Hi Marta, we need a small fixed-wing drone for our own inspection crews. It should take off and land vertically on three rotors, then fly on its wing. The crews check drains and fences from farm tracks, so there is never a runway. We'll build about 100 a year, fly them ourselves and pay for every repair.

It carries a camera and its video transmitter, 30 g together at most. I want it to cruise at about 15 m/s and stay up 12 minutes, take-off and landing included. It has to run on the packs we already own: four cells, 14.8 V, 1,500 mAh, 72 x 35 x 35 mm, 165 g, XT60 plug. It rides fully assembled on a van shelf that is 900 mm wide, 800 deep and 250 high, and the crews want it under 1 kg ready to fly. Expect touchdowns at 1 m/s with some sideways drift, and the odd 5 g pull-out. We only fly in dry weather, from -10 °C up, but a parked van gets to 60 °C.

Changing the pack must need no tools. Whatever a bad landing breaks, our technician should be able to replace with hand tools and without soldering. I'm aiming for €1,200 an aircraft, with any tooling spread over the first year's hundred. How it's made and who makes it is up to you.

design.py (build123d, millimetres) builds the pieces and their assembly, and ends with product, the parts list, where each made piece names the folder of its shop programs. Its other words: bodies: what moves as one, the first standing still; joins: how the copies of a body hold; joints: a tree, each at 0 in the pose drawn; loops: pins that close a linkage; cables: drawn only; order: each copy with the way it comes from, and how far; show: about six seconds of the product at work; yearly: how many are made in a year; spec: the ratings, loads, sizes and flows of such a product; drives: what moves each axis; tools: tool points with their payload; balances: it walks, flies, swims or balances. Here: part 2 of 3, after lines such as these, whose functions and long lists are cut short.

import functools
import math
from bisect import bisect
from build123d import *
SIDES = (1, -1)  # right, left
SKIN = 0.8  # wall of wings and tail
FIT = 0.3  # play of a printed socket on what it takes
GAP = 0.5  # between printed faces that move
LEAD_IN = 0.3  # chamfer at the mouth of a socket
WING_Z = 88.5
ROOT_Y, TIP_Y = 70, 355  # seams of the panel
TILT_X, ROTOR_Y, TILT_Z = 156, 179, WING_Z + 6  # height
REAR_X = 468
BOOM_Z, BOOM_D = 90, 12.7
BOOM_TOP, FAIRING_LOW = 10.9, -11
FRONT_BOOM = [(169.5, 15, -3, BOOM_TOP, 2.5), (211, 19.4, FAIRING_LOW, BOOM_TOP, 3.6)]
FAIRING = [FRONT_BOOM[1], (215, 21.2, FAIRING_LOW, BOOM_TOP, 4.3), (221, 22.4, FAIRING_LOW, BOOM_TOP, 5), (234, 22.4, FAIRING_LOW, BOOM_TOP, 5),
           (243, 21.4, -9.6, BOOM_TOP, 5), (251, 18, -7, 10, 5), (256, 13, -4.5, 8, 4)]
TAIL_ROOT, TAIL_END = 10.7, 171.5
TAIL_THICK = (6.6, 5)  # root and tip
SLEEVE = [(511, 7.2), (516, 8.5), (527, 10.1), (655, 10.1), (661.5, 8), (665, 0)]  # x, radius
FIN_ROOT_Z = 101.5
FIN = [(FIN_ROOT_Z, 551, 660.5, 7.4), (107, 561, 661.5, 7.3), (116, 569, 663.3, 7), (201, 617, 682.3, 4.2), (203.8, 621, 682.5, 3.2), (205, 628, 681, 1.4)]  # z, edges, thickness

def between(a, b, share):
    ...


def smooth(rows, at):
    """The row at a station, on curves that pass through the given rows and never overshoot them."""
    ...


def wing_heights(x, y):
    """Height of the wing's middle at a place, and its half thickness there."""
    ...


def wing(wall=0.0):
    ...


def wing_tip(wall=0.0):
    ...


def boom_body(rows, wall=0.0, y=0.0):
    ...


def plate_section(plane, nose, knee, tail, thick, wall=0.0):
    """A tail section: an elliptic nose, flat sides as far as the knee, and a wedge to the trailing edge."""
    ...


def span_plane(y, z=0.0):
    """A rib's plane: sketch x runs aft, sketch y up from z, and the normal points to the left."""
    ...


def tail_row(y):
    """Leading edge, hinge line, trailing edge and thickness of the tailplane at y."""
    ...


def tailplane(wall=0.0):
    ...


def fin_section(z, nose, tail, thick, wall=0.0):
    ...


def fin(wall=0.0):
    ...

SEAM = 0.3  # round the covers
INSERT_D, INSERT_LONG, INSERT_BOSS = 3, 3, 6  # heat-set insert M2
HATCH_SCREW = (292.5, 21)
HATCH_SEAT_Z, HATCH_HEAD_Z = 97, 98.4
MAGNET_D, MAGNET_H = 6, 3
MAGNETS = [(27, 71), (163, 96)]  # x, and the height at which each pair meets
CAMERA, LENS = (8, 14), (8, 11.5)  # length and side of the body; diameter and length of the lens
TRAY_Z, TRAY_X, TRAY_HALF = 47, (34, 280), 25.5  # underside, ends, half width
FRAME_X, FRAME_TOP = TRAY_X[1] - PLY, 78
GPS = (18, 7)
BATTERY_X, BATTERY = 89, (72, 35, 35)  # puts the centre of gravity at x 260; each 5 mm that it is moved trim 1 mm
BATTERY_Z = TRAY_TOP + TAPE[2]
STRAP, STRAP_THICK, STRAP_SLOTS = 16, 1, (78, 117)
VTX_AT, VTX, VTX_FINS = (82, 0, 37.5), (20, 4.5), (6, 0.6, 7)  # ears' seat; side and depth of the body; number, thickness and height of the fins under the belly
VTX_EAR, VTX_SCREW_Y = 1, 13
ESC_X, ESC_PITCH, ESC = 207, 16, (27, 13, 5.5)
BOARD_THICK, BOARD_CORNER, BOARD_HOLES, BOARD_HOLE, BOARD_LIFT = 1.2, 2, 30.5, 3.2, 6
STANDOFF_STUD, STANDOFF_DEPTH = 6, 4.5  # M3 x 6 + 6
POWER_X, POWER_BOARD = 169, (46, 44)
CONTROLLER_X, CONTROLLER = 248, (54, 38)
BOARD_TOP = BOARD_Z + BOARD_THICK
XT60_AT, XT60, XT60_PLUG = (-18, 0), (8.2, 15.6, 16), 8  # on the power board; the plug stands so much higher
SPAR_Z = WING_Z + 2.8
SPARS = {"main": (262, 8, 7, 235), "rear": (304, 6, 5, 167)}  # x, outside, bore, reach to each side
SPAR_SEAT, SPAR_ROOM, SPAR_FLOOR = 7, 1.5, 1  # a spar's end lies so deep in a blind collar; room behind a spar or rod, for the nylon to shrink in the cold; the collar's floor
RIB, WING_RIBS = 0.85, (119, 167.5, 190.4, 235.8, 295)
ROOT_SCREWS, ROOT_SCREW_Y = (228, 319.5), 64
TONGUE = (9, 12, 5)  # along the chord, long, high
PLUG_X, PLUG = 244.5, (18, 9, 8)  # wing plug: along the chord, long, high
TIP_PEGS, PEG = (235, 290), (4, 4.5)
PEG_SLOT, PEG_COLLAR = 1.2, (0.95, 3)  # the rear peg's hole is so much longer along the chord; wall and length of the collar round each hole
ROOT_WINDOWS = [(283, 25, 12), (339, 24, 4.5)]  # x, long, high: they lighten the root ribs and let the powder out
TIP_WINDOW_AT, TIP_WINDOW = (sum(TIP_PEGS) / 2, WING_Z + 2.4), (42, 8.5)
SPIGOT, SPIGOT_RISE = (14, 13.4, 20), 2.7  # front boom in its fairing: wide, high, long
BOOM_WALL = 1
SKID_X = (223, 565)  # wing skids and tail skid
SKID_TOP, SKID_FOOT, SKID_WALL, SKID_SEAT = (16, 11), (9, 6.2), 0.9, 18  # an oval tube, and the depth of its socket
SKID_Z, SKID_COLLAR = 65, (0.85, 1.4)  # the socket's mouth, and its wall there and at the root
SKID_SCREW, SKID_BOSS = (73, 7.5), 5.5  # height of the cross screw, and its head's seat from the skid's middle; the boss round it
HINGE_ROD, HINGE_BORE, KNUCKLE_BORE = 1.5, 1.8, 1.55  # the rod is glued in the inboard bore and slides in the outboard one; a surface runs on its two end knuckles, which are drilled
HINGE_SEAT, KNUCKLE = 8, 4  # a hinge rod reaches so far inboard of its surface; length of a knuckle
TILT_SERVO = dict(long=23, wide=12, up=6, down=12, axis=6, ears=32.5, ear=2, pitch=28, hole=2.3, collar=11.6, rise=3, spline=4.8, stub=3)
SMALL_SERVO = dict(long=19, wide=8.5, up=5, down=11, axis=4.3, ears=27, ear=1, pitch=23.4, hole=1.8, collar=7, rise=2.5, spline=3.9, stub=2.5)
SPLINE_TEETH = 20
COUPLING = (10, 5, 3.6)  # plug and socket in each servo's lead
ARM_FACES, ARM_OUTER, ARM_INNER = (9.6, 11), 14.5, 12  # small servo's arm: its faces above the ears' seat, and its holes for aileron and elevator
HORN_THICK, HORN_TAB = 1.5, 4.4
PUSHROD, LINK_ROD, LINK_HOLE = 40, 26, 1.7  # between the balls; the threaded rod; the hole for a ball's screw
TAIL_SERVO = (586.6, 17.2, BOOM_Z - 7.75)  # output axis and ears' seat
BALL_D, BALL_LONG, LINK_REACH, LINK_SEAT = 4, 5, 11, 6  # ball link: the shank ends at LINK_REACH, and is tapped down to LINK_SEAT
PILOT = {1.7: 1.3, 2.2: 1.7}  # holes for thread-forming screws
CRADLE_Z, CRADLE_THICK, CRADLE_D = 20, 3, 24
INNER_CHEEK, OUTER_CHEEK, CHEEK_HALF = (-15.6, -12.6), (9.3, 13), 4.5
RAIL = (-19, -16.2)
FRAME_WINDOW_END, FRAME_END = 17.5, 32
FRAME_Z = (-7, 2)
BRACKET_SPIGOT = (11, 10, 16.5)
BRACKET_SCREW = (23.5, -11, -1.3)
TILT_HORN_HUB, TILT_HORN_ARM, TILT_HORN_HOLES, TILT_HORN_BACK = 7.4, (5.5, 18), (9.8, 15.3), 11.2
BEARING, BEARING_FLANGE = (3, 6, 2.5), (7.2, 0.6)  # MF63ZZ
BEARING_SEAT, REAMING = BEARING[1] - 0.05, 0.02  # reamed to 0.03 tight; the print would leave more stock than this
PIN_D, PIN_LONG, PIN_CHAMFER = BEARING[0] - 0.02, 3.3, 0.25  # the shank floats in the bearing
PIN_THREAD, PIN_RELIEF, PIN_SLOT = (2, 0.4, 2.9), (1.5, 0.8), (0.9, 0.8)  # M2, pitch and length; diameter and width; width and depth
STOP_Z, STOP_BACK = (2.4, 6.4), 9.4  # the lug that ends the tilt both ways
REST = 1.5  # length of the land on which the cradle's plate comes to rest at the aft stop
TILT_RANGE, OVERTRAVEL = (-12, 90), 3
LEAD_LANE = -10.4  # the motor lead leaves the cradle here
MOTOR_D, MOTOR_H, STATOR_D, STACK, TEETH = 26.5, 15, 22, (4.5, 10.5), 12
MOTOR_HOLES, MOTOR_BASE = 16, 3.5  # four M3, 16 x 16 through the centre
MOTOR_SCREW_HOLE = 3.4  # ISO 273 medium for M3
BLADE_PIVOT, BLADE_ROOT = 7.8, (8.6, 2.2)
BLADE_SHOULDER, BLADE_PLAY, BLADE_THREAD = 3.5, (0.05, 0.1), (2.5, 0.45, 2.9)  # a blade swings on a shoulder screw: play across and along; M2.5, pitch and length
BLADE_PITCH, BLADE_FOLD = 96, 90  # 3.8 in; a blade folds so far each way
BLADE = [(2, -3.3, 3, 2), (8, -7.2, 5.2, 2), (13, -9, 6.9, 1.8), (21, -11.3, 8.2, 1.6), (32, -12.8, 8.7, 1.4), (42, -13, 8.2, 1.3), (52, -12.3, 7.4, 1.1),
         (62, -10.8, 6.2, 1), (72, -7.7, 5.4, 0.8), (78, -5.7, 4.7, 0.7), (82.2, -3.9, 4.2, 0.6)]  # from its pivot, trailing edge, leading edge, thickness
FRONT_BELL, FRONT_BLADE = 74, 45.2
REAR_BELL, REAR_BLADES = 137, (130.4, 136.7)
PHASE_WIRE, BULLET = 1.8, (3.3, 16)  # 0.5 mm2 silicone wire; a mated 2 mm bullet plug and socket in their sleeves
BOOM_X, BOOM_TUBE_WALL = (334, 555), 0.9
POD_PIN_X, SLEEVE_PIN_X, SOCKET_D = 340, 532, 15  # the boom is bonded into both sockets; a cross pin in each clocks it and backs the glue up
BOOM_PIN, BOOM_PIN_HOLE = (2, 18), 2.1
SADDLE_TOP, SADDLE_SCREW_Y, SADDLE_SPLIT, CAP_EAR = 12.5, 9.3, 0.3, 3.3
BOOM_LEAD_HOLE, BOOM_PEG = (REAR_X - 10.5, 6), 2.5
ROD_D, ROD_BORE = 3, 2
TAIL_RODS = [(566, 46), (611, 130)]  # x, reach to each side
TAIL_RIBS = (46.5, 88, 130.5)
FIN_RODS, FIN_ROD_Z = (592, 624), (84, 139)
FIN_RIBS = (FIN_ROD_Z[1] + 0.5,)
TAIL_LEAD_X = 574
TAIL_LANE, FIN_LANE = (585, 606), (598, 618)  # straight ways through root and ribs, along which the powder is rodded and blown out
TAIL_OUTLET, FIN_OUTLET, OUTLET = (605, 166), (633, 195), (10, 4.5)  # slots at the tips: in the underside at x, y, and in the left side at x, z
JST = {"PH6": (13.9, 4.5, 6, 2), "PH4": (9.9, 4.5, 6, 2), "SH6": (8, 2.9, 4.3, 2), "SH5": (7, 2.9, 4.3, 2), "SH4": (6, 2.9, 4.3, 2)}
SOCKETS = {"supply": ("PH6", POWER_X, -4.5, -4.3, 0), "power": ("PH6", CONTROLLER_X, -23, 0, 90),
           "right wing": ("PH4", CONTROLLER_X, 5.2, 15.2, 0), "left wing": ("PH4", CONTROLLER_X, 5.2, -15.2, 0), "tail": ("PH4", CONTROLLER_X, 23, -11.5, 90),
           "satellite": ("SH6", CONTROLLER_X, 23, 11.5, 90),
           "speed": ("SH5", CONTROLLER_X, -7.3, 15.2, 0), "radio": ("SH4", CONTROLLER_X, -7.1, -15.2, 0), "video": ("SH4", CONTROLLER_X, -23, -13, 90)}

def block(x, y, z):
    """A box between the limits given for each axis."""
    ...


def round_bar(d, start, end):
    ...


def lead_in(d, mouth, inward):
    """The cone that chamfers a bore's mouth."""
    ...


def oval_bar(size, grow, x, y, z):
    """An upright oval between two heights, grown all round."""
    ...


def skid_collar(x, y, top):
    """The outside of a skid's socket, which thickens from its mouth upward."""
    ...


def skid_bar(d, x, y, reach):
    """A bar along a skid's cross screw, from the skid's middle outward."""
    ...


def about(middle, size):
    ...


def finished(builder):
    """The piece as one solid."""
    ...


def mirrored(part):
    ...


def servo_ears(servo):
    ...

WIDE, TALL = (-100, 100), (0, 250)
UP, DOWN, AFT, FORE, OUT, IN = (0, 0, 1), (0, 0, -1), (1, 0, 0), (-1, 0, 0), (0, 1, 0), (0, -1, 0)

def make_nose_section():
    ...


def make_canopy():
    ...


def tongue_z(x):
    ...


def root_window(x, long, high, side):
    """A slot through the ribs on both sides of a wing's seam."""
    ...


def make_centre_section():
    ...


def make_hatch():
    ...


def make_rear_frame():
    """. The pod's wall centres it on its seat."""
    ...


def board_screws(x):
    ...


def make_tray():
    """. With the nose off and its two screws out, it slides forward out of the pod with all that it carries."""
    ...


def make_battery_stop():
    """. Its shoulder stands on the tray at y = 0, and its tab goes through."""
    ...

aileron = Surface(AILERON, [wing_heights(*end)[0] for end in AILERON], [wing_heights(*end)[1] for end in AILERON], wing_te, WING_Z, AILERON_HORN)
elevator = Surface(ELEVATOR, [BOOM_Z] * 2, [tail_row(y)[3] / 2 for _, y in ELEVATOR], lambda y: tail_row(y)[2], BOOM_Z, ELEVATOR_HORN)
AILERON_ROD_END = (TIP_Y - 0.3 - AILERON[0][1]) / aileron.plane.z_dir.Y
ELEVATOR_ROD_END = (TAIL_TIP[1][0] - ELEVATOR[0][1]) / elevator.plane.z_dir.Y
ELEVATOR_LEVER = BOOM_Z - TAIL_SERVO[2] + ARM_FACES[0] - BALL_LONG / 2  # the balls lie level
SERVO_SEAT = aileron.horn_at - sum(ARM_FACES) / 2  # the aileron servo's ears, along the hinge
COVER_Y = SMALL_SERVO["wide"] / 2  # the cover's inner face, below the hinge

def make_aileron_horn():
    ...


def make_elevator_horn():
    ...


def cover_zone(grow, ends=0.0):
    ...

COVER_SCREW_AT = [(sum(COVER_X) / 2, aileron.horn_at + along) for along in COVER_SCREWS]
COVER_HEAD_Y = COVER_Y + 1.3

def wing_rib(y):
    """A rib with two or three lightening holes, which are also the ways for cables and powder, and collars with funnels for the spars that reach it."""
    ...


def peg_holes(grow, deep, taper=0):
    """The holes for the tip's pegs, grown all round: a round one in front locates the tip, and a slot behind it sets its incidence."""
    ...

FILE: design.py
def make_wing_right():
    boom_x, (spigot_wide, spigot_high, spigot_long) = FAIRING[0][0], SPIGOT
    spigot_z = WING_Z + SPIGOT_RISE
    on_hinge = lambda *limits: aileron.plane * block(*limits)
    (frame_x, frame_span), (seat_x, seat_span), (open_x, open_span) = cover_zone(1.4), cover_zone(SEAM), cover_zone(-2, -3.8)
    with BuildPart() as panel:
        add(wing(), clean=False)
        add(boom_body(FAIRING, y=ROTOR_Y), clean=False)
        add(skid_collar(SKID_X[0], ROTOR_Y, WING_Z + FAIRING_LOW + 2), clean=False)
        add(skid_bar(SKID_BOSS, SKID_X[0], ROTOR_Y, SKID_SCREW[1]), clean=False)
        # the hollow, less ribs, sockets and the frame of the servo's cover
        room = wing(SKIN) + (boom_body(FAIRING, 1, ROTOR_Y) & block((SKID_X[0] + SKID_TOP[0] / 2 + 1.3, FAIRING[-2][0] - 1), (0, TIP_Y), (0, WING_Z + 2))) - aileron.cove(SKIN)
        room -= [wing_rib(y) for y in WING_RIBS]
        room -= [block((200, boom_x + spigot_long + 0.5), about(ROTOR_Y, spigot_wide + 2.2), TALL),
                 block(about(PLUG_X, PLUG[0] + 2), (0, ROOT_Y + 5), about(SPAR_Z, PLUG[2] + 2)),
                 *(block(about(x, 1), (0, ROOT_Y + 8), TALL) for x in ROOT_SCREWS),
                 *peg_holes(*PEG_COLLAR),
                 *(round_bar(d + 2.2, (x, 0, SPAR_Z), (x, ROOT_Y + 6, SPAR_Z)) for x, d, _, _ in SPARS.values())]
        room -= [on_hinge(frame_x, (COVER_Y - 1.1, 15), frame_span), *(on_hinge((-2.4, 2.4), (-15, 15), span) for span in ((-HINGE_SEAT - 1.5, -1), (aileron.long + 1, aileron.long + HINGE_SEAT)))]
        room -= [aileron.plane * round_bar(4.4, (x, COVER_Y - 5, along), (x, COVER_Y, along)) for x, along in COVER_SCREW_AT]
        add(room, mode=Mode.SUBTRACT, clean=False)
        add(aileron.cove(), mode=Mode.SUBTRACT, clean=False)
        # root tongues, with holes for their inserts
        tongues = [block(about(x, TONGUE[0]), (ROOT_Y - TONGUE[1], ROOT_Y + 0.5), about(tongue_z(x), TONGUE[2])) for x in ROOT_SCREWS]
        add([tongue.chamfer(2 * LEAD_IN, None, tongue.edges().group_by(Axis.Y)[0]) for tongue in tongues], clean=False)
        add([round_bar(3.5, (x, ROOT_SCREW_Y, 80), (x, ROOT_SCREW_Y, 100)) for x in ROOT_SCREWS], mode=Mode.SUBTRACT, clean=False)
        # sockets for the boom, the skid, the plug, the spars, the tip's pegs and the hinge rod
        add([block((boom_x - 1, boom_x + spigot_long + 2), about(ROTOR_Y, spigot_wide + FIT), about(spigot_z, spigot_high + FIT)),
             oval_bar(SKID_TOP, FIT / 2, SKID_X[0], ROTOR_Y, (SKID_Z - 1, SKID_Z + SKID_SEAT)),
             skid_bar(2.5, SKID_X[0], ROTOR_Y, SKID_SCREW[1] + 1),
             block(about(PLUG_X, PLUG[0] + FIT), (ROOT_Y - 1, ROOT_Y + 12), about(SPAR_Z, PLUG[2] + FIT)),
             *(round_bar(d + FIT, (x, ROOT_Y - 1, SPAR_Z), (x, reach + SPAR_ROOM, SPAR_Z)) for x, d, _, reach in SPARS.values()),
             *peg_holes(0, PEG[1] + GAP),
             aileron.plane * round_bar(HINGE_BORE, (0, 0, -HINGE_SEAT), (0, 0, AILERON_ROD_END + 2))], mode=Mode.SUBTRACT, clean=False)
        add([*(lead_in(d + FIT, (x, ROOT_Y, SPAR_Z), OUT) for x, d, _, _ in SPARS.values()),
             *peg_holes(LEAD_IN, 2 * LEAD_IN, taper=45)], mode=Mode.SUBTRACT, clean=False)
        with BuildSketch(span_plane(TIP_Y + 1)), Locations(TIP_WINDOW_AT):  # lets the powder out
            SlotOverall(*TIP_WINDOW)
        extrude(amount=3, mode=Mode.SUBTRACT, clean=False)
        add([root_window(*window, 1) for window in ROOT_WINDOWS], mode=Mode.SUBTRACT, clean=False)
        # seat and opening for the servo's cover
        add([on_hinge(seat_x, (COVER_Y, 15), seat_span), on_hinge(open_x, (COVER_Y - 2, 15), open_span),
             *(aileron.plane * round_bar(PILOT[1.7], (x, COVER_Y - 6, along), (x, 15, along)) for x, along in COVER_SCREW_AT)], mode=Mode.SUBTRACT, clean=False)
    return finished(panel)


def make_wing_left():
    return mirrored(make_wing_right())


def make_wing_tip_right():
    with BuildPart() as tip:
        add(wing_tip(), clean=False)
        add(wing_tip(SKIN), mode=Mode.SUBTRACT, clean=False)
        with BuildSketch(span_plane(TIP_Y + 0.5)):  # locating pegs
            with Locations(*[(x, wing_heights(x, TIP_Y)[0]) for x in TIP_PEGS]):
                Circle(PEG[0] / 2)
        extrude(amount=PEG[1], clean=False)
        with BuildSketch(span_plane(TIP_Y + 2)), Locations(TIP_WINDOW_AT):  # lets the powder out
            SlotOverall(*TIP_WINDOW)
        extrude(amount=3, mode=Mode.SUBTRACT, clean=False)
    return finished(tip)


def make_wing_tip_left():
    return mirrored(make_wing_tip_right())


def make_servo_cover_right():
    """Under the wing. The servo lies on it, screwed to two posts. Drawn in the aileron's plane."""
    cover_x, cover_span = cover_zone(0)
    with BuildPart() as cover:
        add((aileron.plane.location.inverse() * wing()) & block(cover_x, (COVER_Y, 15), cover_span), clean=False)
        # hollow, less a rim, a bar under the servo and the screws' bosses
        room = (aileron.plane.location.inverse() * wing(SKIN)) & block(cover_zone(-1.3)[0], (COVER_Y - 1, 15), cover_zone(-1.3)[1])
        room -= [block((-99, 0), (0, 15), (SERVO_SEAT - 5.5, SERVO_SEAT + 0.5)), *(round_bar(5.6, (x, 0, along), (x, 15, along)) for x, along in COVER_SCREW_AT)]
        add(room, mode=Mode.SUBTRACT, clean=False)
        for ear in servo_ears(SMALL_SERVO):
            x = -PUSHROD - ear
            add(block(about(x, 4), (-2.4, COVER_Y + 0.5), (SERVO_SEAT - 5, SERVO_SEAT)), clean=False)
            add(round_bar(PILOT[1.7], (x, 0, SERVO_SEAT - 6), (x, 0, SERVO_SEAT + 1)), mode=Mode.SUBTRACT, clean=False)
        add(block(about(-PUSHROD, 20), (0, 15), about(aileron.horn_at, 3)), mode=Mode.SUBTRACT, clean=False)  # slot for the arm
        for x, along in COVER_SCREW_AT:
            add([round_bar(2, (x, 0, along), (x, 15, along)), round_bar(3.8, (x, COVER_HEAD_Y, along), (x, 15, along))], mode=Mode.SUBTRACT, clean=False)
    return finished(cover)


def make_servo_cover_left():
    return mirrored(make_servo_cover_right())


def make_skid():
    """A tapered oval tube, open at the top."""
    ankle = 3 - SKID_Z
    outside = [(SKID_SEAT, SKID_TOP, -0.2), (SKID_SEAT - 1, SKID_TOP, 0), (0, SKID_TOP, 0), (ankle, SKID_FOOT, 0), (1 - SKID_Z, SKID_FOOT, -0.4), (-SKID_Z, SKID_FOOT, -1.3)]
    hollow = [(SKID_SEAT + 1, SKID_TOP, -SKID_WALL - 0.1), (0, SKID_TOP, -SKID_WALL), (ankle, SKID_FOOT, -SKID_WALL)]
    with BuildPart() as skid:
        for rows, mode in ((outside, Mode.ADD), (hollow, Mode.SUBTRACT)):
            for z, (long, thick), grow in rows:
                with BuildSketch(Plane.XY.offset(z)):
                    Ellipse(long / 2 + grow, thick / 2 + grow)
            loft(ruled=True, mode=mode)
        # a bar across the hollow, in which the screw cuts its thread
        high = SKID_SCREW[0] - SKID_Z
        add(round_bar(SKID_BOSS, (0, -5, high), (0, 5, high)))
        add(round_bar(PILOT[2.2], (0, -3, high), (0, 6, high)), mode=Mode.SUBTRACT)
    return skid.part


# ================================================================ front boom and tilt joint
BRACKET_Z = WING_Z + (FRONT_BOOM[0][2] + BOOM_TOP) / 2  # middle of the boom's front face
LEAD_INLET_X = 198
FLANGE_SEAT = RAIL[1] - BEARING_FLANGE[1]  # the bearing is shut in between this seat and the cradle


def make_front_boom():
    (front, *_), (back, *_) = FRONT_BOOM
    wide, high, long = BRACKET_SPIGOT
    with BuildPart() as boom:
        add(boom_body(FRONT_BOOM))
        with BuildSketch(Plane.YZ.offset(back)), Locations((0, WING_Z + SPIGOT_RISE)):
            Rectangle(*SPIGOT[:2])
        extrude(amount=SPIGOT[2])
        chamfer(boom.edges().group_by(Axis.X)[-1], 0.4)
        room = boom_body(FRONT_BOOM, BOOM_WALL) & block((front + long, back - 1.5), WIDE, TALL)
        add(room, mode=Mode.SUBTRACT)
        add(block((back - 3, back + 30), about(0, SPIGOT[0] - 2 * BOOM_WALL), about(WING_Z + SPIGOT_RISE, SPIGOT[1] - 2 * BOOM_WALL)), mode=Mode.SUBTRACT)
        add(block((front - 1, front + long + 1), about(0, wide + FIT), about(BRACKET_Z, high + FIT)), mode=Mode.SUBTRACT)
        with BuildSketch(Plane.XY.offset(WING_Z - 15)), Locations((LEAD_INLET_X, 0)):  # the leads come in from below
            SlotOverall(18, 8)
        extrude(amount=14, mode=Mode.SUBTRACT)
        x, z = TILT_X + BRACKET_SCREW[0], TILT_Z + BRACKET_SCREW[2]
        add(round_bar(2.5, (x, -12, z), (x, 12, z)), mode=Mode.SUBTRACT)  # the cross screw comes from either side
    return finished(boom)


def make_tilt_bracket_right():
    servo, face = TILT_SERVO, FRONT_BOOM[0][0] - TILT_X
    wide, high, long = BRACKET_SPIGOT
    low_ear, top_ear = servo_ears(servo)
    half, aft = (servo["wide"] + GAP) / 2, math.radians(OVERTRAVEL - TILT_RANGE[0])
    boom_side = lambda x: -between(FRONT_BOOM[0][1], FRONT_BOOM[1][1], (x - face) / (FRONT_BOOM[1][0] - FRONT_BOOM[0][0])) / 2 - 0.05
    rest = [(x, CRADLE_Z / math.cos(aft) - x * math.tan(aft)) for x in (face, face - REST)]
    with BuildPart() as bracket:
        # plate round the servo, with bosses for its ears and a rest for the cradle that keeps the blades off the wing
        with BuildSketch(span_plane(0)):
            Polygon((-half - 1.8, 6.6), (-half - 1.8, -17.8), (-3, -22), (3, -22), (half + 1.8, -17.8), (face, -9), *rest, (3, 11), (-3, 11), align=None)
        extrude(amount=2.5)
        with BuildSketch(span_plane(0)), Locations((0, top_ear), (0, low_ear)):
            Circle(2.4)
        extrude(amount=6)
        # neck and spigot
        with BuildSketch(Plane.YZ.offset(face)), Locations((0, BRACKET_Z - TILT_Z)):
            RectangleRounded(FRONT_BOOM[0][1], BOOM_TOP - FRONT_BOOM[0][2], FRONT_BOOM[0][4])
        extrude(amount=half + 0.6 - face)
        with BuildSketch(Plane.YZ.offset(face)), Locations((0, BRACKET_Z - TILT_Z)):
            Rectangle(wide, high)
        extrude(amount=long)
        chamfer(bracket.edges().group_by(Axis.X)[-1], 0.6)
        # the frame beside the boom: a web, rooted along the whole neck, and a rail that carries the bearing
        with BuildSketch(Plane.XY.offset(FRAME_Z[0])):
            with BuildLine():
                Polyline((FRAME_END, boom_side(FRAME_END)), (face, boom_side(face)), (face, -7), (half + 0.6, -7), (half + 0.6, -8.9), (FRAME_WINDOW_END - 1.2, -8.9),
                         (FRAME_WINDOW_END, -10.1), (FRAME_WINDOW_END, RAIL[1]), (FRAME_WINDOW_END, RAIL[0]), (22, RAIL[0]))
                ThreePointArc((22, RAIL[0]), (28, -15.3), (FRAME_END, boom_side(FRAME_END)))
            make_face()
        extrude(amount=FRAME_Z[1] - FRAME_Z[0])
        with BuildSketch(span_plane(RAIL[1])):
            Circle(5.2)
            Polygon((0, -5.2), (FRAME_WINDOW_END + 1, FRAME_Z[0]), (FRAME_WINDOW_END + 1, FRAME_Z[1]), (8.5, 4.4), (0, 5.2), align=None)
        extrude(amount=RAIL[1] - RAIL[0])
        # one lug stops the cradle at both ends of its travel
        with BuildSketch(span_plane(INNER_CHEEK[1] - 0.6)):
            Polygon(*[(CHEEK_HALF / math.cos(aft) + z * math.tan(aft), z) for z in STOP_Z[::-1]], *[(STOP_BACK, z) for z in STOP_Z], align=None)
        extrude(amount=INNER_CHEEK[1] - 0.6 - RAIL[0])
        with BuildSketch(span_plane(1)), Locations((0, servo["axis"] - servo["long"] / 2)):
            Rectangle(2 * half, servo["long"] + GAP)
        extrude(amount=8, mode=Mode.SUBTRACT)
        with Locations(span_plane(0)), Locations((0, top_ear), (0, low_ear)):
            Hole(PILOT[2.2] / 2, 7)
        with Locations(Plane((0, RAIL[1], 0), z_dir=OUT)):
            CounterBoreHole(BEARING_SEAT / 2, (BEARING_FLANGE[0] + FIT) / 2, BEARING_FLANGE[1], 3)
        add(lead_in(BEARING_SEAT, (0, FLANGE_SEAT, 0), IN), mode=Mode.SUBTRACT)
        x, y, z = BRACKET_SCREW
        add([block(span, about(0, wide - 2.6), about(BRACKET_Z - TILT_Z, high - 2.6)) for span in ((0, x - 2.6), (x + 2.2, face + long + 1))], mode=Mode.SUBTRACT)  # lighten neck and spigot
        add([round_bar(4.5, (x, -25, z), (x, y, z)), round_bar(2.5, (x, y - 1, z), (x, -7, z)), round_bar(PILOT[2.2], (x, -7, z), (x, 7, z))], mode=Mode.SUBTRACT)
    return finished(bracket)


def make_tilt_bracket_left():
    return mirrored(make_tilt_bracket_right())


def make_motor_cradle():
    """It is the same fore and aft, so it serves both sides."""
    top = CRADLE_Z + CRADLE_THICK
    with BuildPart() as cradle:
        with BuildSketch(Plane.XY.offset(CRADLE_Z)):
            Circle(CRADLE_D / 2)
            with Locations((0, (INNER_CHEEK[0] + OUTER_CHEEK[1]) / 2)):
                Rectangle(12, OUTER_CHEEK[1] - INNER_CHEEK[0])
            Circle(3, mode=Mode.SUBTRACT)  # under the shaft's end
            with PolarLocations(MOTOR_HOLES / 2, 4, 45):
                Circle(MOTOR_SCREW_HOLE / 2, mode=Mode.SUBTRACT)
            with Locations((0, LEAD_LANE)):
                RectangleRounded(7.6, 3.8, 1.5, mode=Mode.SUBTRACT)
        extrude(amount=CRADLE_THICK)
        # inner cheek, with the tail that meets the stop
        with BuildSketch(span_plane(INNER_CHEEK[1])):
            Polygon((CHEEK_HALF, 0), (CHEEK_HALF, 8), (6, CRADLE_Z), (-6, CRADLE_Z), (-CHEEK_HALF, 8), (-CHEEK_HALF, 0), align=None)
            Circle(CHEEK_HALF)
            Rectangle(4, 7.3, align=(Align.CENTER, Align.MAX))
            Circle(1.47, mode=Mode.SUBTRACT)  # the pin's insert is melted in here
        extrude(amount=INNER_CHEEK[1] - INNER_CHEEK[0])
        # outer cheek: a fork over the horn's hub, and a channel in which its arm is screwed to two inserts
        with BuildSketch(span_plane(OUTER_CHEEK[1])):
            with Locations((0, -2)):
                Rectangle(12, top + 2, align=(Align.CENTER, Align.MIN))
            Circle((TILT_HORN_HUB + FIT) / 2, mode=Mode.SUBTRACT)
            Rectangle(TILT_HORN_HUB + FIT, 3, align=(Align.CENTER, Align.MAX), mode=Mode.SUBTRACT)
        extrude(amount=OUTER_CHEEK[1] - OUTER_CHEEK[0])
        add(block(about(0, 5.2), (TILT_SERVO["up"] + 0.6, OUTER_CHEEK[0]), (TILT_HORN_HOLES[0] - 2.6, CRADLE_Z)))
        add(block(about(0, TILT_HORN_ARM[0] + FIT), (TILT_HORN_BACK, 20), (0, top + 1)), mode=Mode.SUBTRACT)
        with Locations(Plane((0, TILT_HORN_BACK, 0), x_dir=UP, z_dir=OUT)), Locations(*[(z, 0) for z in TILT_HORN_HOLES]):
            Hole(INSERT_D / 2, INSERT_LONG + 0.8)
    return finished(cradle)


def make_pivot_pin():
    """A slotted shoulder pin; its shoulder lies on z = 0 and seats on the cradle's insert."""
    (thread_d, _, thread_long), (relief_d, relief_wide) = PIN_THREAD, PIN_RELIEF
    with BuildPart() as pin:
        Cylinder(PIN_D / 2, PIN_LONG, align=(Align.CENTER, Align.CENTER, Align.MAX))
        Cylinder(relief_d / 2, relief_wide, align=(Align.CENTER, Align.CENTER, Align.MIN))
        with Locations((0, 0, relief_wide)):
            Cylinder(thread_d / 2, thread_long - relief_wide, align=(Align.CENTER, Align.CENTER, Align.MIN))
        chamfer(pin.edges().group_by(Axis.Z)[-1], PIN_CHAMFER)
        with Locations((0, 0, -PIN_LONG)):
            Box(2 * PIN_D, PIN_SLOT[0], 2 * PIN_SLOT[1], mode=Mode.SUBTRACT)
    return pin.part


# ================================================================ tail
BOOM_HOLES = [(POD_PIN_X, (0, 0, 1), BOOM_PIN_HOLE, True), (SLEEVE_PIN_X, (0, 1, 0), BOOM_PIN_HOLE, True),
              (BOOM_LEAD_HOLE[0], (0, 0, 1), BOOM_LEAD_HOLE[1], False), (REAR_X, (0, 0, -1), BOOM_PEG + 0.1, False)]  # x, side, drill, through both walls


def make_tail_boom():
    with BuildPart() as boom:
        with BuildSketch(Plane.YZ.offset(BOOM_X[0])):
            Circle(BOOM_D / 2)
            Circle(BOOM_D / 2 - BOOM_TUBE_WALL, mode=Mode.SUBTRACT)
        extrude(amount=BOOM_X[1] - BOOM_X[0])
        for x, side, d, through in BOOM_HOLES:
            with Locations(Plane(Vector(x, 0, 0) + Vector(side) * BOOM_D / 2, z_dir=side)):
                Hole(d / 2, BOOM_D + 1 if through else BOOM_D / 2)
    return boom.part


def make_rear_saddle():
    seat = SADDLE_TOP - CRADLE_THICK
    with BuildPart() as saddle:
        with BuildSketch(Plane.XY.offset(SADDLE_SPLIT)):
            Rectangle(5.2, 2 * SADDLE_SCREW_Y)  # a cross that leaves room for the motor's screws
            with Locations((2.2, 0)):
                Rectangle(16.6, 5.2)
            with GridLocations(0, 2 * SADDLE_SCREW_Y, 1, 2):
                Circle(3.2)
        extrude(amount=seat - SADDLE_SPLIT)
        with BuildSketch(Plane.XY.offset(seat)):
            Circle(MOTOR_D / 2 - 0.4)
        extrude(amount=CRADLE_THICK)
        add(round_bar(BOOM_D, (-20, 0, 0), (20, 0, 0)), mode=Mode.SUBTRACT)
        with Locations(Plane(origin=(0, 0, -1), z_dir=(0, 0, -1))):
            with PolarLocations(MOTOR_HOLES / 2, 4, 45):
                Hole(MOTOR_SCREW_HOLE / 2)
            with GridLocations(0, 2 * SADDLE_SCREW_Y, 1, 2):
                Hole(1.5, 8)
        with BuildSketch(Plane.XY.offset(SADDLE_TOP)):
            Circle(3)  # under the shaft's end
            with Locations((-10.6, 0)):  # the lead goes down into the boom
                RectangleRounded(8, 4.8, 2)
        extrude(amount=-SADDLE_TOP, mode=Mode.SUBTRACT)
    return finished(saddle)


def make_saddle_cap():
    """. Its peg keeps the saddle from turning on the boom."""
    with BuildPart() as cap:
        add(round_bar(BOOM_D + 3.4, (-6, 0, 0), (6, 0, 0)))
        split(bisect_by=Plane.XY.offset(-SADDLE_SPLIT), keep=Keep.BOTTOM)
        with BuildSketch(Plane.XY.offset(-SADDLE_SPLIT)):
            SlotCenterToCenter(2 * SADDLE_SCREW_Y, 6.4, rotation=90)
        extrude(amount=SADDLE_SPLIT - CAP_EAR)
        add(round_bar(BOOM_D, (-20, 0, 0), (20, 0, 0)), mode=Mode.SUBTRACT)
        add(round_bar(BOOM_PEG - 0.1, (0, 0, -BOOM_D / 2 - 1), (0, 0, -BOOM_D / 2 + 1)))
        with Locations(Plane(origin=(0, 0, -12), z_dir=(0, 0, -1))), GridLocations(0, 2 * SADDLE_SCREW_Y, 1, 2):
            CounterBoreHole(1.15, 2.1, 12 - CAP_EAR)
    return finished(cap)


def make_tail_sleeve():
    radius, floor, collar = SLEEVE[2][1], FIN_ROD_Z[0], skid_collar(SKID_X[1], 0, SKID_Z + SKID_SEAT + 1)
    with BuildPart() as sleeve:
        with BuildSketch(Plane.XY.offset(BOOM_Z)):
            with BuildLine():
                Spline(*SLEEVE[:3], tangents=[(1, 0.3), (1, 0)])
                Line(*SLEEVE[2:4])
                Spline(*SLEEVE[3:], tangents=[(1, 0), (0, -1)])
                Polyline(SLEEVE[-1], (SLEEVE[0][0], 0), SLEEVE[0])
            make_face()
        revolve(axis=Axis((0, 0, BOOM_Z), (1, 0, 0)))
        # stubs for the tailplane and the fin, and the skid's socket
        add(Solid.make_loft([plate_section(span_plane(s * TAIL_ROOT, BOOM_Z), *tail_row(TAIL_ROOT)) for s in SIDES], ruled=True))
        add(Solid.make_loft([fin_section(BOOM_Z + 7, 543.5, 659.5, FIN[0][3]), fin_section(*FIN[0])], ruled=True))
        add(collar)
        add(skid_bar(SKID_BOSS, SKID_X[1], 0, SKID_SCREW[1]))
        # the hollow, less the posts of the fin's rods and the skid's socket
        room = round_bar(2 * (radius - SKIN), (SLEEVE_PIN_X + 4, 0, BOOM_Z), (SLEEVE[3][0] + 2, 0, BOOM_Z))
        room -= [block((BOOM_X[1] - 3, BOOM_X[1] + 1), WIDE, TALL), collar,
                 *(round_bar(ROD_D + 2.2, (x, 0, 70), (x, 0, 110)) for x in FIN_RODS)]
        add(room, mode=Mode.SUBTRACT)
        add([round_bar(BOOM_D + FIT, (SLEEVE[0][0] - 1, 0, BOOM_Z), (BOOM_X[1], 0, BOOM_Z)),
             round_bar(BOOM_D - 2 * BOOM_TUBE_WALL, (BOOM_X[1] - 1, 0, BOOM_Z), (BOOM_X[1] + 2, 0, BOOM_Z)),
             oval_bar(SKID_TOP, FIT / 2, SKID_X[1], 0, (SKID_Z - 1, SKID_Z + SKID_SEAT)),
             skid_bar(2.5, SKID_X[1], 0, SKID_SCREW[1] + 1),
             block(about(TAIL_LEAD_X, 8), WIDE, about(BOOM_Z, 4.2)),
             *(round_bar(ROD_D + FIT, (x, -20, BOOM_Z), (x, 20, BOOM_Z)) for x, _ in TAIL_RODS),
             *(round_bar(ROD_D + FIT, (x, 0, floor), (x, 0, 110)) for x in FIN_RODS)], mode=Mode.SUBTRACT)
        add([lead_in(BOOM_D + FIT, (SLEEVE[0][0], 0, BOOM_Z), AFT), *(lead_in(ROD_D + FIT, (x, 0, FIN_ROOT_Z), DOWN) for x in FIN_RODS),
             *(lead_in(ROD_D + FIT, (x, TAIL_ROOT, BOOM_Z), IN) for x, _ in TAIL_RODS)], mode=Mode.SUBTRACT)
        with Locations(Plane((SLEEVE_PIN_X, radius, BOOM_Z), z_dir=OUT)):  # the cross pin comes from the right
            Hole(BOOM_PIN_HOLE / 2, radius + BOOM_PIN[1] / 2)
    return finished(sleeve)


def make_tailplane_right():
    servo, (x, y, seat) = SMALL_SERVO, TAIL_SERVO
    middle = x - servo["axis"] + servo["long"] / 2
    pad_x, pad_y = about(middle, servo["ears"] + 1.6), (TAIL_ROOT + 0.5, y + servo["wide"] / 2 + 1.3)
    with BuildPart() as half:
        add(tailplane())
        add(block(pad_x, pad_y, (seat, BOOM_Z - 2)))  # the servo's ears bear on this pad
        # the hollow, less ribs and sockets
        room = tailplane(SKIN) - elevator.cove(SKIN)
        ribs = [block(span, about(rib_y, RIB), TALL) for rib_y in TAIL_RIBS for span in ((500, TAIL_LANE[0]), (TAIL_LANE[1], 700))]
        sockets = [block(about(rod_x, ROD_D + 2.2), span, TALL) for rod_x, reach in TAIL_RODS for span in ((0, TAIL_ROOT + 5), (reach - 5, reach + SPAR_ROOM + SPAR_FLOOR))]
        room -= [*ribs, *sockets, block((pad_x[0] + 0.5, pad_x[1] - 0.5), (0, pad_y[1] - 0.2), TALL)]
        room -= [elevator.plane * block((-2.2, 2.2), (-9, 9), (-HINGE_SEAT - 1.5, -1)), elevator.plane * block((-2.2, 40), (-9, 9), (elevator.long + 1, ELEVATOR_ROD_END + 3))]
        add(room, mode=Mode.SUBTRACT)
        add(elevator.cove(), mode=Mode.SUBTRACT)
        add([block(about(middle, servo["long"] + GAP), about(y, servo["wide"] + GAP), TALL),
             block((TAIL_LEAD_X, middle), about(y, 5), about(BOOM_Z, 4)),  # the servo's plug passes here
             block(about(TAIL_LEAD_X, 8), (0, TAIL_ROOT + 3), about(BOOM_Z, 4.2)),
             block((632, 642), (0, TAIL_ROOT + 3), about(BOOM_Z, 2)),
             *(round_bar(PILOT[1.7], (x - ear, y, seat - 1), (x - ear, y, seat + 4.7)) for ear in servo_ears(servo)),
             *(round_bar(ROD_D + FIT, (rod_x, 0, BOOM_Z), (rod_x, reach + SPAR_ROOM, BOOM_Z)) for rod_x, reach in TAIL_RODS),
             elevator.plane * round_bar(HINGE_BORE, (0, 0, -HINGE_SEAT), (0, 0, ELEVATOR_ROD_END + 3))], mode=Mode.SUBTRACT)
        add([lead_in(ROD_D + FIT, (rod_x, mouth, BOOM_Z), OUT) for rod_x, reach in TAIL_RODS for mouth in (TAIL_ROOT, reach - 5)], mode=Mode.SUBTRACT)
        with BuildSketch(Plane.XY.offset(BOOM_Z + TAIL_THICK[0] / 2 - 1)), Locations((middle + 3, y)):  # the step behind the servo's window
            Rectangle(servo["long"] + GAP, servo["wide"] + GAP)
        extrude(amount=2, mode=Mode.SUBTRACT)
        # for the powder: the lane runs on through the servo's pocket, each bay has a window in the cove, and the tip an outlet
        add([block((TAIL_LANE[0], middle + servo["long"] / 2 - 1), (0, pad_y[1] + 1), about(BOOM_Z, 4)),
             *(elevator.plane * block((-6, 0), about(0, 3), about(elevator.long * share, 14)) for share in (0.3, 0.62, 0.88))], mode=Mode.SUBTRACT)
        with BuildSketch(Plane.XY.offset(BOOM_Z)), Locations(TAIL_OUTLET):
            SlotOverall(*OUTLET)
        extrude(amount=-TAIL_THICK[0], mode=Mode.SUBTRACT)
    return finished(half)


def make_tailplane_left():
    return mirrored(make_tailplane_right())


def make_fin():
    with BuildPart() as blade:
        add(fin())
        # the hollow, less ribs and the rods' sockets
        ribs = [block(span, WIDE, about(z, RIB)) for z in FIN_RIBS for span in ((500, FIN_LANE[0]), (FIN_LANE[1], 700))]
        sockets = [block(about(x, ROD_D + 2.2), WIDE, span) for x in FIN_RODS for span in ((0, FIN_ROOT_Z + 5), (FIN_ROD_Z[1] - 5, FIN_ROD_Z[1] + SPAR_ROOM + SPAR_FLOOR))]
        add(fin(SKIN) - [*ribs, *sockets], mode=Mode.SUBTRACT)
        add([round_bar(ROD_D + FIT, (x, 0, 90), (x, 0, FIN_ROD_Z[1] + SPAR_ROOM)) for x in FIN_RODS], mode=Mode.SUBTRACT)
        add([lead_in(ROD_D + FIT, (x, 0, mouth), UP) for x in FIN_RODS for mouth in (FIN_ROOT_Z, FIN_ROD_Z[1] - 5)], mode=Mode.SUBTRACT)
        # for the powder: two slots in the root, and an outlet at the tip
        with BuildSketch(Plane.XY.offset(FIN_ROOT_Z)):
            for front, back in ((570, FIN_RODS[0] - 5), FIN_LANE):
                with Locations(((front + back) / 2, 0)):
                    SlotOverall(back - front, 4.2)
        extrude(amount=3, mode=Mode.SUBTRACT)
        with BuildSketch(span_plane(0)), Locations(FIN_OUTLET):
            SlotOverall(*OUTLET)
        extrude(amount=FIN[0][3], mode=Mode.SUBTRACT)
    return finished(blade)


# ================================================================ bought parts
BELOW, ABOVE = (Align.CENTER, Align.CENTER, Align.MAX), (Align.CENTER, Align.CENTER, Align.MIN)
CAP_HEADS = {1.6: (3, 1.6, 1.5), 2: (3.8, 2, 1.5), 2.5: (4.5, 2.5, 2), 3: (5.5, 3, 2.5)}  # ISO 4762: head, its height, key
PAN_HEADS = {1.7: (3.2, 1.4), 2: (4, 1.6), 2.2: (4.2, 1.8)}  # ISO 7045 and thread-forming screws
NUTS = {1.6: (3.2, 1.3), 2: (4, 1.6), 3: (5.5, 2.4)}  # ISO 4032


@functools.cache
def socket_screw(d, long, head=None, crown=0.15):
    head_d, head_h, key = head or CAP_HEADS[d]
    with BuildPart() as screw:
        Cylinder(head_d / 2, head_h, align=ABOVE)
        chamfer(screw.edges().group_by(Axis.Z)[-1], crown)
        Cylinder(d / 2, long, align=BELOW)
        chamfer(screw.edges().group_by(Axis.Z)[0], d / 10)
        with BuildSketch(Plane.XY.offset(head_h)):
            RegularPolygon(key / 2, 6, major_radius=False)
        extrude(amount=-head_h * 0.55, mode=Mode.SUBTRACT)
    return screw.part


@functools.cache
def pan_screw(d, long, pointed=False):
    head_d, head_h = PAN_HEADS[d]
    with BuildPart() as screw:
        Cylinder(head_d / 2, head_h, align=ABOVE)
        fillet(screw.edges().group_by(Axis.Z)[-1], head_h * 0.45)
        tip = 0.8 * d if pointed else d / 10
        Cylinder(d / 2, long - tip, align=BELOW)
        with Locations((0, 0, tip - long)):
            Cone(d * (0.1 if pointed else 0.4), d / 2, tip, align=BELOW)
        with Locations((0, 0, head_h)), PolarLocations(0, 2, 0, 180):
            Box(d, d / 4, head_h, mode=Mode.SUBTRACT)
    return screw.part


def make_blade_screw():
    """The shoulder seats on the bell's bridge at z = 0, and is a little longer than the blade's root is thick."""
    (d, _, long), shoulder = BLADE_THREAD, BLADE_ROOT[1] + BLADE_PLAY[1]
    with BuildPart() as screw:
        with Locations((0, 0, shoulder)):
            add(socket_screw(d, shoulder + long, (8, 1.2, 1.5), 0.4))
        Cylinder(BLADE_SHOULDER / 2, shoulder, align=ABOVE)
    return screw.part


@functools.cache
def nut(d):
    with BuildPart() as hexagon:
        with BuildSketch():
            RegularPolygon(NUTS[d][0] / 2, 6, major_radius=False)
            Circle(d / 2, mode=Mode.SUBTRACT)
        extrude(amount=NUTS[d][1])
    return hexagon.part


@functools.cache
def tube(d, bore, long, start=0.0):
    """Inserts, magnets, spacers, spars and rods."""
    with BuildPart() as piece:
        with BuildSketch(Plane.XY.offset(start)):
            Circle(d / 2)
            if bore:
                Circle(bore / 2, mode=Mode.SUBTRACT)
        extrude(amount=long)
    return piece.part

def standoff(soft):
    """A hexagon or a rubber bobbin on z = 0, tapped at the top, with a stud below."""
    with BuildPart() as post:
        with BuildSketch():
            Circle(3.5) if soft else RegularPolygon(NUTS[3][0] / 2, 6, major_radius=False)
        extrude(amount=BOARD_LIFT)
        Cylinder(1.5, STANDOFF_STUD, align=BELOW)
        with Locations((0, 0, BOARD_LIFT)):
            Hole(1.5, STANDOFF_DEPTH)
    return post.part


def make_grommet():
    """The boom's outside lies on z = 0; the thin flanges are drawn flat."""
    hole, flange, groove = BOOM_LEAD_HOLE[1], 0.6, 2
    with BuildPart() as grommet:
        add([tube(d, hole - 2 * flange, long, start) for d, long, start in ((hole, groove, -groove), (hole + 1.5, flange, 0), (hole + 1, flange, -groove - flange))])
    return grommet.part


def module(size, corner=1.0):
    """A sleeved or cased unit that stands on z = 0."""
    with BuildPart() as unit:
        Box(*size, align=ABOVE)
        fillet(unit.edges(), corner)
    return unit.part


def make_motor_base():
    with BuildPart() as base:
        with BuildSketch():
            Circle(6.5)
            with PolarLocations(0, 2, 45, 180):
                SlotCenterToCenter(MOTOR_HOLES + 1, 5.6)
            with PolarLocations(MOTOR_HOLES / 2, 4, 45):
                Circle(1.5, mode=Mode.SUBTRACT)
        extrude(amount=MOTOR_BASE)
        Cylinder(4, STACK[1], align=ABOVE)
        Hole(1.55)
    return base.part


def make_motor_stator():
    with BuildPart() as stator:
        with BuildSketch(Plane.XY.offset(STACK[0])):
            Circle(STATOR_D / 2)
            Circle(STATOR_D / 2 - 0.8, mode=Mode.SUBTRACT)
            with PolarLocations(STATOR_D / 2, TEETH, 180 / TEETH):
                Rectangle(3, 1.2, mode=Mode.SUBTRACT)
            with PolarLocations(7.7, TEETH):
                Rectangle(5.6, 1.2)
            Circle(5.2)
            Circle(4, mode=Mode.SUBTRACT)
        extrude(amount=STACK[1] - STACK[0])
    return stator.part


def make_motor_windings():
    with BuildPart() as windings:
        with Locations((0, 0, sum(STACK) / 2)), PolarLocations(7.7, TEETH):
            Box(4.6, 2.3, STACK[1] - STACK[0] + 1.8)
            Box(5, 1.2, STACK[1] - STACK[0], mode=Mode.SUBTRACT)
        add(tube(12.4, 10.4, 0.8, STACK[1]))
    return windings.part


def make_motor_bell():
    with BuildPart() as bell:
        add(tube(MOTOR_D, STATOR_D + 0.6, MOTOR_H - 2 - MOTOR_BASE - 0.4, MOTOR_BASE + 0.4))
        chamfer(bell.edges().group_by(Axis.Z)[-1].sort_by(SortBy.RADIUS)[-1], 0.6)
        with BuildSketch(Plane.XY.offset(MOTOR_H)):  # the bridge that carries the blades
            Rectangle(2 * BLADE_PIVOT, 5.6)
            Circle(1.5, mode=Mode.SUBTRACT)
            with GridLocations(2 * BLADE_PIVOT, 0, 2, 1):
                Circle(BLADE_ROOT[0] / 2 + 0.2)
                Circle(1.25, mode=Mode.SUBTRACT)
        extrude(amount=-3)
    return bell.part


@functools.cache
def make_blade_ccw():
    sections = []
    for step in range(17):
        reach = between(BLADE[0][0], BLADE[-1][0], (1 - math.cos(step * math.pi / 16)) / 2)
        trailing, leading, thick = smooth(BLADE, reach)
        slope = BLADE_PITCH / (2 * math.pi * (reach + BLADE_PIVOT)) * math.tanh(((reach - BLADE[0][0]) / 15) ** 2)
        points = []
        for k in range(-5, 6):
            share = 1 - math.cos(k * math.pi / 10)
            y = between(leading, trailing, share)
            half = math.copysign(thick * 1.2 * math.sqrt(share) * (1 - share) + 0.12 * share, k)
            points.append(Vector(reach, y, BLADE_ROOT[1] / 2 + slope * (y - (trailing + leading) / 2) + half))
        sections.append(Wire([Edge.make_spline(points, parameters=list(range(11))), Edge.make_line(points[-1], points[0])]))
    with BuildPart() as blade:
        add(Solid.make_loft(sections), clean=False)
        add(tube(BLADE_ROOT[0], BLADE_SHOULDER + BLADE_PLAY[0], BLADE_ROOT[1]), clean=False)
    return blade.part


def make_blade_cw():
    return mirrored(make_blade_ccw())


def servo_case(servo):
    """The ears' seat lies on z = 0, the output on the z axis, the longer end toward -x."""
    middle, top = servo["axis"] - servo["long"] / 2, servo["up"] + servo["rise"]
    with BuildPart() as case:
        with BuildSketch(Plane.XY.offset(-servo["down"])), Locations((middle, 0)):
            RectangleRounded(servo["long"], servo["wide"], 0.6)
        extrude(amount=servo["down"] + servo["up"])
        with BuildSketch(), Locations((middle, 0)):
            RectangleRounded(servo["ears"], servo["wide"] - 1, 1)
            with GridLocations(servo["pitch"], 0, 2, 1):
                Circle(servo["hole"] / 2, mode=Mode.SUBTRACT)
        extrude(amount=servo["ear"])
        with BuildSketch(Plane.XY.offset(servo["up"])):
            Circle(servo["collar"] / 2)
            with Locations((-servo["collar"] / 2 - 0.5, 0)):
                Circle(servo["collar"] / 4)
        extrude(amount=servo["rise"])
        with Locations((0, 0, top)):
            Hole(servo["spline"] / 2 + 0.05, 2)
    return case.part


def spline_face(d):
    return Face(Wire.make_polygon([Vector(d / 2 - 0.25 * (k % 2), 0, 0).rotate(Axis.Z, k * 180 / SPLINE_TEETH) for k in range(2 * SPLINE_TEETH)]))


def make_tilt_servo_output():
    servo = TILT_SERVO
    top = servo["up"] + servo["rise"]
    with BuildPart() as output:
        add(tube(servo["spline"], 0, 2, top - 2))
        extrude(Plane.XY.offset(top) * spline_face(servo["spline"]), servo["stub"])
        with Locations((0, 0, top + servo["stub"])):
            Hole(1, 4)
    return output.part


def make_tilt_horn():
    servo, (wide, reach) = TILT_SERVO, TILT_HORN_ARM
    with BuildPart() as horn:
        add(tube(TILT_HORN_HUB, 0, OUTER_CHEEK[1] - OUTER_CHEEK[0], OUTER_CHEEK[0]))
        with BuildSketch(Plane.XY.offset(TILT_HORN_BACK)), Locations((reach / 2, 0)):
            RectangleRounded(reach, wide, 1.5)
        extrude(amount=OUTER_CHEEK[1] - TILT_HORN_BACK)
        extrude(Plane.XY.offset(servo["up"] + servo["rise"]) * spline_face(servo["spline"] + 0.02), servo["stub"], mode=Mode.SUBTRACT)
        with Locations(*[(x, 0, OUTER_CHEEK[1]) for x in (0, *TILT_HORN_HOLES)]):
            Hole(1.05)
    return horn.part


def make_small_servo_output():
    servo = SMALL_SERVO
    top = servo["up"] + servo["rise"]
    with BuildPart() as output:
        add(tube(servo["spline"], 0, 3, top - 2))
        add(tube(5.6, 0, ARM_FACES[1] - top - 0.4, top + 0.4))
        with BuildSketch(Plane.XY.offset(ARM_FACES[0])):
            Polygon((0, -2.4), (ARM_OUTER, -2), (ARM_OUTER, 2), (0, 2.4), align=None)
            with Locations((ARM_OUTER, 0)):
                Circle(2)
            with Locations((ARM_INNER, 0), (ARM_OUTER, 0)):
                Circle(LINK_HOLE / 2, mode=Mode.SUBTRACT)
        extrude(amount=ARM_FACES[1] - ARM_FACES[0])
    return output.part


def make_bearing_outer():
    with BuildPart() as ring:
        add(tube(BEARING[1], 4.5, BEARING[2]))
        add(tube(BEARING_FLANGE[0], 4.5, BEARING_FLANGE[1]))
    return ring.part


def make_link_ball():
    with BuildPart() as ball:
        Sphere(BALL_D / 2)
        Cylinder(1.3, BALL_LONG)
        Hole(0.85)
    return ball.part


def make_link_socket():
    with BuildPart() as socket:
        Cylinder(3, 2.2)
        add(round_bar(3.2, (2.5, 0, 0), (LINK_REACH, 0, 0)))
        Sphere(BALL_D / 2 + 0.02, mode=Mode.SUBTRACT)
        add(round_bar(2, (LINK_SEAT, 0, 0), (LINK_REACH, 0, 0)), mode=Mode.SUBTRACT)
    return socket.part


def make_camera():
    with BuildPart() as camera:
        Box(CAMERA[1], CAMERA[1], CAMERA[0], align=BELOW)
        fillet(camera.edges().filter_by(Axis.Z), 2)
        Cylinder(LENS[0] / 2, LENS[1], align=ABOVE)
        chamfer(camera.edges().group_by(Axis.Z)[-1], 0.6)
    return camera.part


def make_satellite_receiver():
    with BuildPart() as receiver:
        Box(GPS[0], GPS[0], GPS[1] - 4, align=ABOVE)
        Box(GPS[0] - 3, GPS[0] - 3, GPS[1], align=ABOVE)  # the patch aerial
    return receiver.part


def make_video_transmitter():
    """Its ears bear on z = 0; the heat sink hangs below, with its fins along x."""
    (side, deep), (count, thick, high) = VTX, VTX_FINS
    with BuildPart() as transmitter:
        with BuildSketch():
            Rectangle(side, side)
            SlotCenterToCenter(2 * VTX_SCREW_Y, 4.4, rotation=90)
            with GridLocations(0, 2 * VTX_SCREW_Y, 1, 2):
                Circle(0.9, mode=Mode.SUBTRACT)
        extrude(amount=VTX_EAR)
        Box(side, side, deep, align=BELOW)
        with Locations((0, 0, -deep)), GridLocations(0, (side - thick) / (count - 1), 1, count):
            Box(side, thick, high, align=BELOW)
    return transmitter.part


def make_strap():
    """The tray's underside lies on z = 0."""
    high = BATTERY_Z + BATTERY[2] - TRAY_Z
    with BuildPart() as strap:
        with BuildSketch(Plane.YZ), Locations((0, high / 2)):
            RectangleRounded(BATTERY[1] + 2 * STRAP_THICK, high + 2 * STRAP_THICK, 1.6)
            RectangleRounded(BATTERY[1], high, 0.6, mode=Mode.SUBTRACT)
        extrude(amount=STRAP / 2, both=True)
    return strap.part


def keyed_face(long, wide, grow=0.0):
    """A plug's outline, with two corners cut off so that it goes in one way only."""
    x, y, cut = long / 2 + grow, wide / 2 + grow, wide / 3
    return Face(Wire.make_polygon([(-x, -y), (x - cut, -y), (x, cut - y), (x, y - cut), (x - cut, y), (-x, y)]))


def connector(long, wide, high, nose, male, keyed):
    """One half of a connector; the halves meet on z = 0, and the plug's nose is a tight fit in the socket below."""
    outline = keyed_face(long, wide) if keyed else Face.make_rect(long, wide)
    with BuildPart() as half:
        extrude(outline, high, dir=(0, 0, 1 if male else -1))
        extrude(keyed_face(long - 2, wide - 2, 0.015 if male else 0), nose + (0 if male else 0.3), dir=(0, 0, -1), mode=Mode.ADD if male else Mode.SUBTRACT)
    return half.part


# ================================================================ places
def sided(point, s=1):
    """A point or direction of the right side, as it lies on side s."""
    x, y, z = Vector(point)
    return [round(x, 4), round(s * y, 4), round(z, 4)]


def place(origin, z=UP, x=None, s=1):
    z = Vector(z).normalized()
    x = Vector(x) if x else Vector(AFT) - z * z.X if abs(z.X) < 0.9 else Vector(OUT)
    return Plane(tuple(sided(origin, s)), x_dir=(x.X, s * x.Y, x.Z), z_dir=(z.X, s * z.Y, z.Z)).location


def pivot(x=0.0, y=0.0, z=0.0):
    return Vector(TILT_X + x, ROTOR_Y + y, TILT_Z + z)


def hinge_place(surface, s):
    """Where a piece that is drawn in the surface's plane lies; on the left, its mirrored twin."""
    return place(surface.plane.origin, surface.plane.z_dir, surface.plane.x_dir, s)


def along(surface, s, x, y, z, way=1, across=None):
    """A place in the surface's plane, with its z axis along the hinge."""
    return place(surface.point(x, y, z), surface.plane.z_dir * way, across or surface.plane.x_dir, s)


def horn_place(surface, s):
    return along(surface, s, 0, 0, surface.horn_at - s * HORN_THICK / 2, s)


MOTORS = [Pos(*sided(pivot(z=CRADLE_Z + CRADLE_THICK), s)) for s in SIDES] + [Pos(REAR_X, 0, BOOM_Z + SADDLE_TOP)]
BELLS = [FRONT_BELL, -FRONT_BELL, REAR_BELL]
# how far each blade stands from straight out
BLADE_SWING = [[blade - bell for blade in two] for bell, two in zip(BELLS, ((FRONT_BLADE,) * 2, (-FRONT_BLADE,) * 2, REAR_BLADES))]
BLADES = [[motor * Rot(0, 0, bell + half) * Pos(BLADE_PIVOT, 0, MOTOR_H) * Rot(0, 0, swing) for half, swing in zip((0, 180), swings)]
          for motor, bell, swings in zip(MOTORS, BELLS, BLADE_SWING)]
TAIL_SERVO_AT = Vector(TAIL_SERVO)


class Link:
    """Two ball links on a threaded rod, from a servo's arm to a horn of the right side. Each is given by the middle of its lever's hole and the way to its ball."""

    def __init__(self, arm, horn):
        levers = [(hole, Vector(side), thick) for (hole, side), thick in ((arm, ARM_FACES[1] - ARM_FACES[0]), (horn, HORN_THICK))]
        self.balls = [hole + side * (thick + BALL_LONG) / 2 for hole, side, thick in levers]
        self.way = (self.balls[1] - self.balls[0]).normalized()
        self.ends = [(ball, side, thick, self.way * sign) for ball, (_, side, thick), sign in zip(self.balls, levers, (1, -1))]


elevator_link = Link((TAIL_SERVO_AT + Vector(0, ARM_INNER, -sum(ARM_FACES) / 2), UP), (elevator.point(0, ELEVATOR_LEVER, elevator.horn_at), -elevator.plane.z_dir))
aileron_link = Link(*((aileron.point(x, ARM_OUTER, aileron.horn_at), -aileron.plane.z_dir) for x in (-PUSHROD, 0)))
LINKS = [(link, s) for link in (elevator_link, aileron_link) for s in SIDES]
LINK_ENDS = [(*end, s) for link, s in LINKS for end in link.ends]
CROSS_PINS = [place((POD_PIN_X, 0, BOOM_Z), UP), place((SLEEVE_PIN_X, 0, BOOM_Z), OUT)]


def strands(corners, spacings, toward):
    """The corners of three wires that run along a way as a triangle, so far apart at each corner; the first starts on the side given."""
    points = [Vector(p) for p in corners]
    ways = [(b - a).normalized() for a, b in zip(points, points[1:])]
    wires = []
    for turn in (0, 120, 240):
        side, wire = (Vector(toward) - ways[0] * ways[0].dot(Vector(toward))).normalized().rotate(Axis((0, 0, 0), ways[0]), turn), []
        for point, spacing, before, after in zip(points, spacings, ways[:1] + ways, ways + ways[-1:]):
            mitre = side - before * side.dot(after) / (1 + before.dot(after))
            wire.append(point + mitre * spacing / math.sqrt(3))
            side = mitre - after * mitre.dot(after)
        wires.append(wire)
    return wires


# A front motor's three wires: down through the frame's window, round the slack loop, up into the boom, and inboard through the wing
BULLET_PITCH, SPIGOT_Z = BULLET[0] + 0.7, WING_Z + SPIGOT_RISE
PHASE_X = [PLUG_X - 3.3 + k * BULLET_PITCH for k in (-1, 0, 1)]  # at the wing's plug
FRONT_WAY = [pivot(12.8, -12.2, 2), pivot(12.8, -12.2, -30), pivot(33, 0, -30), pivot(49, 0, -4.5), (PHASE_X[1], ROTOR_Y - 1, SPIGOT_Z), (PHASE_X[1], 110, SPAR_Z)]
FRONT_PHASES = sorted(strands(FRONT_WAY, [PHASE_WIRE] * 2 + [BULLET_PITCH] * 2 + [PHASE_WIRE] * 2, (1, 0.57, 0)), key=lambda wire: wire[-1].X)
# middle and direction of each bullet of the right side: in the boom's inlet and under the hatch; then those of the rear motor, under the hatch
BOOM_BULLETS = [((wire[2] + wire[3]) / 2, (wire[3] - wire[2]).normalized()) for wire in FRONT_PHASES]
POD_BULLETS = [(Vector(x, 17, SPAR_Z), Vector(OUT)) for x in PHASE_X]
REAR_BULLETS = [(Vector(290, 5 + k * BULLET_PITCH, 82), Vector(AFT)) for k in (-1, 0, 1)]
BULLETS = [(*bullet, s) for s in SIDES for bullet in BOOM_BULLETS + POD_BULLETS] + [(*bullet, 1) for bullet in REAR_BULLETS]
# middle and direction of each coupling: over the boom's inlet, beside the servo's cover, under the hatch
COUPLINGS = {(servo, s): (Vector(middle), Vector(way)) for s in SIDES for servo, middle, way in (
    ("tilt", (LEAD_INLET_X + 1, s * ROTOR_Y, WING_Z + 7), AFT), ("aileron", (281, s * ROTOR_Y, SPAR_Z), (0, -s, 0)), ("elevator", (289, 3 * s - 9, 76), AFT))}
VIDEO_COUPLING = Vector(108, -27, 66)  # beside the battery
BOARD_SCREWS = board_screws(POWER_X) + board_screws(CONTROLLER_X)
ESC_Y = [ESC_PITCH, -ESC_PITCH, 0]
XT60_TOP = Vector(POWER_X + XT60_AT[0], XT60_AT[1], BOARD_TOP + XT60[2])


def jst(kind, male):
    """All sockets of that kind on the boards, or their plugs."""
    long, wide, high, proud = JST[kind]
    half = connector(long, wide, proud if male else high, 3, male, False)
    return [Pos(board + x, y, BOARD_TOP + high) * Rot(0, 0, turn) * half for k, board, x, y, turn in SOCKETS.values() if k == kind]


if __name__ == "__main__":
    motor_base, motor_stator, motor_windings, motor_bell = make_motor_base(), make_motor_stator(), make_motor_windings(), make_motor_bell()
    blade_ccw, blade_cw, cradle, front_boom, skid, pin = make_blade_ccw(), make_blade_cw(), make_motor_cradle(), make_front_boom(), make_skid(), make_pivot_pin()
    tilt_case, tilt_output, tilt_horn, bearing_outer = servo_case(TILT_SERVO), make_tilt_servo_output(), make_tilt_horn(), make_bearing_outer()
    small_case, small_output, ball, link_socket = servo_case(SMALL_SERVO), make_small_servo_output(), make_link_ball(), make_link_socket()
    aileron_horn, elevator_horn, battery_stop, blade_screw = make_aileron_horn(), make_elevator_horn(), make_battery_stop(), make_blade_screw()
    esc, coupling = module(ESC), module(COUPLING, 0.3)
    wing_socket, wing_plug = (connector(PLUG[0], PLUG[2], PLUG[1], 5, male, False) for male in (False, True))
    magnet, insert_2, insert_25 = tube(MAGNET_D, 0, MAGNET_H), tube(INSERT_D, 2, INSERT_LONG, -INSERT_LONG), tube(3.5, 2.5, 4, -4)
    tilt_servo_place = lambda s: place(pivot(), OUT, UP, s)
    assembly = Compound(children=[
        Location() * make_centre_section(),  # Centre section-1
        Location() * make_nose_section(),  # Nose section-1
        Location() * make_canopy(),  # Canopy-1
        Location() * make_hatch(),  # Hatch-1
        *[Pos(x, 0, z - low) * magnet for low in (MAGNET_H, 0) for x, z in MAGNETS],  # Magnet
        *[Pos(HATCH_SCREW[0], s * HATCH_SCREW[1], HATCH_HEAD_Z) * socket_screw(2, 5) for s in SIDES],  # Hatch screw
        *[Pos(HATCH_SCREW[0], s * HATCH_SCREW[1], HATCH_SEAT_Z) * insert_2 for s in SIDES],  # Insert M2
        *[place((REAR_X, SADDLE_SCREW_Y, BOOM_Z + SADDLE_SPLIT), DOWN, s=s) * insert_2 for s in SIDES],  # Insert M2
        *[place(pivot(0, INNER_CHEEK[0]), IN, s=s) * insert_2 for s in SIDES],  # Insert M2
        # tray and electrics
        Pos(0, 0, TRAY_Z) * make_tray(),  # Tray-1
        Plane.YZ.offset(FRAME_X).location * make_rear_frame(),  # Rear frame-1
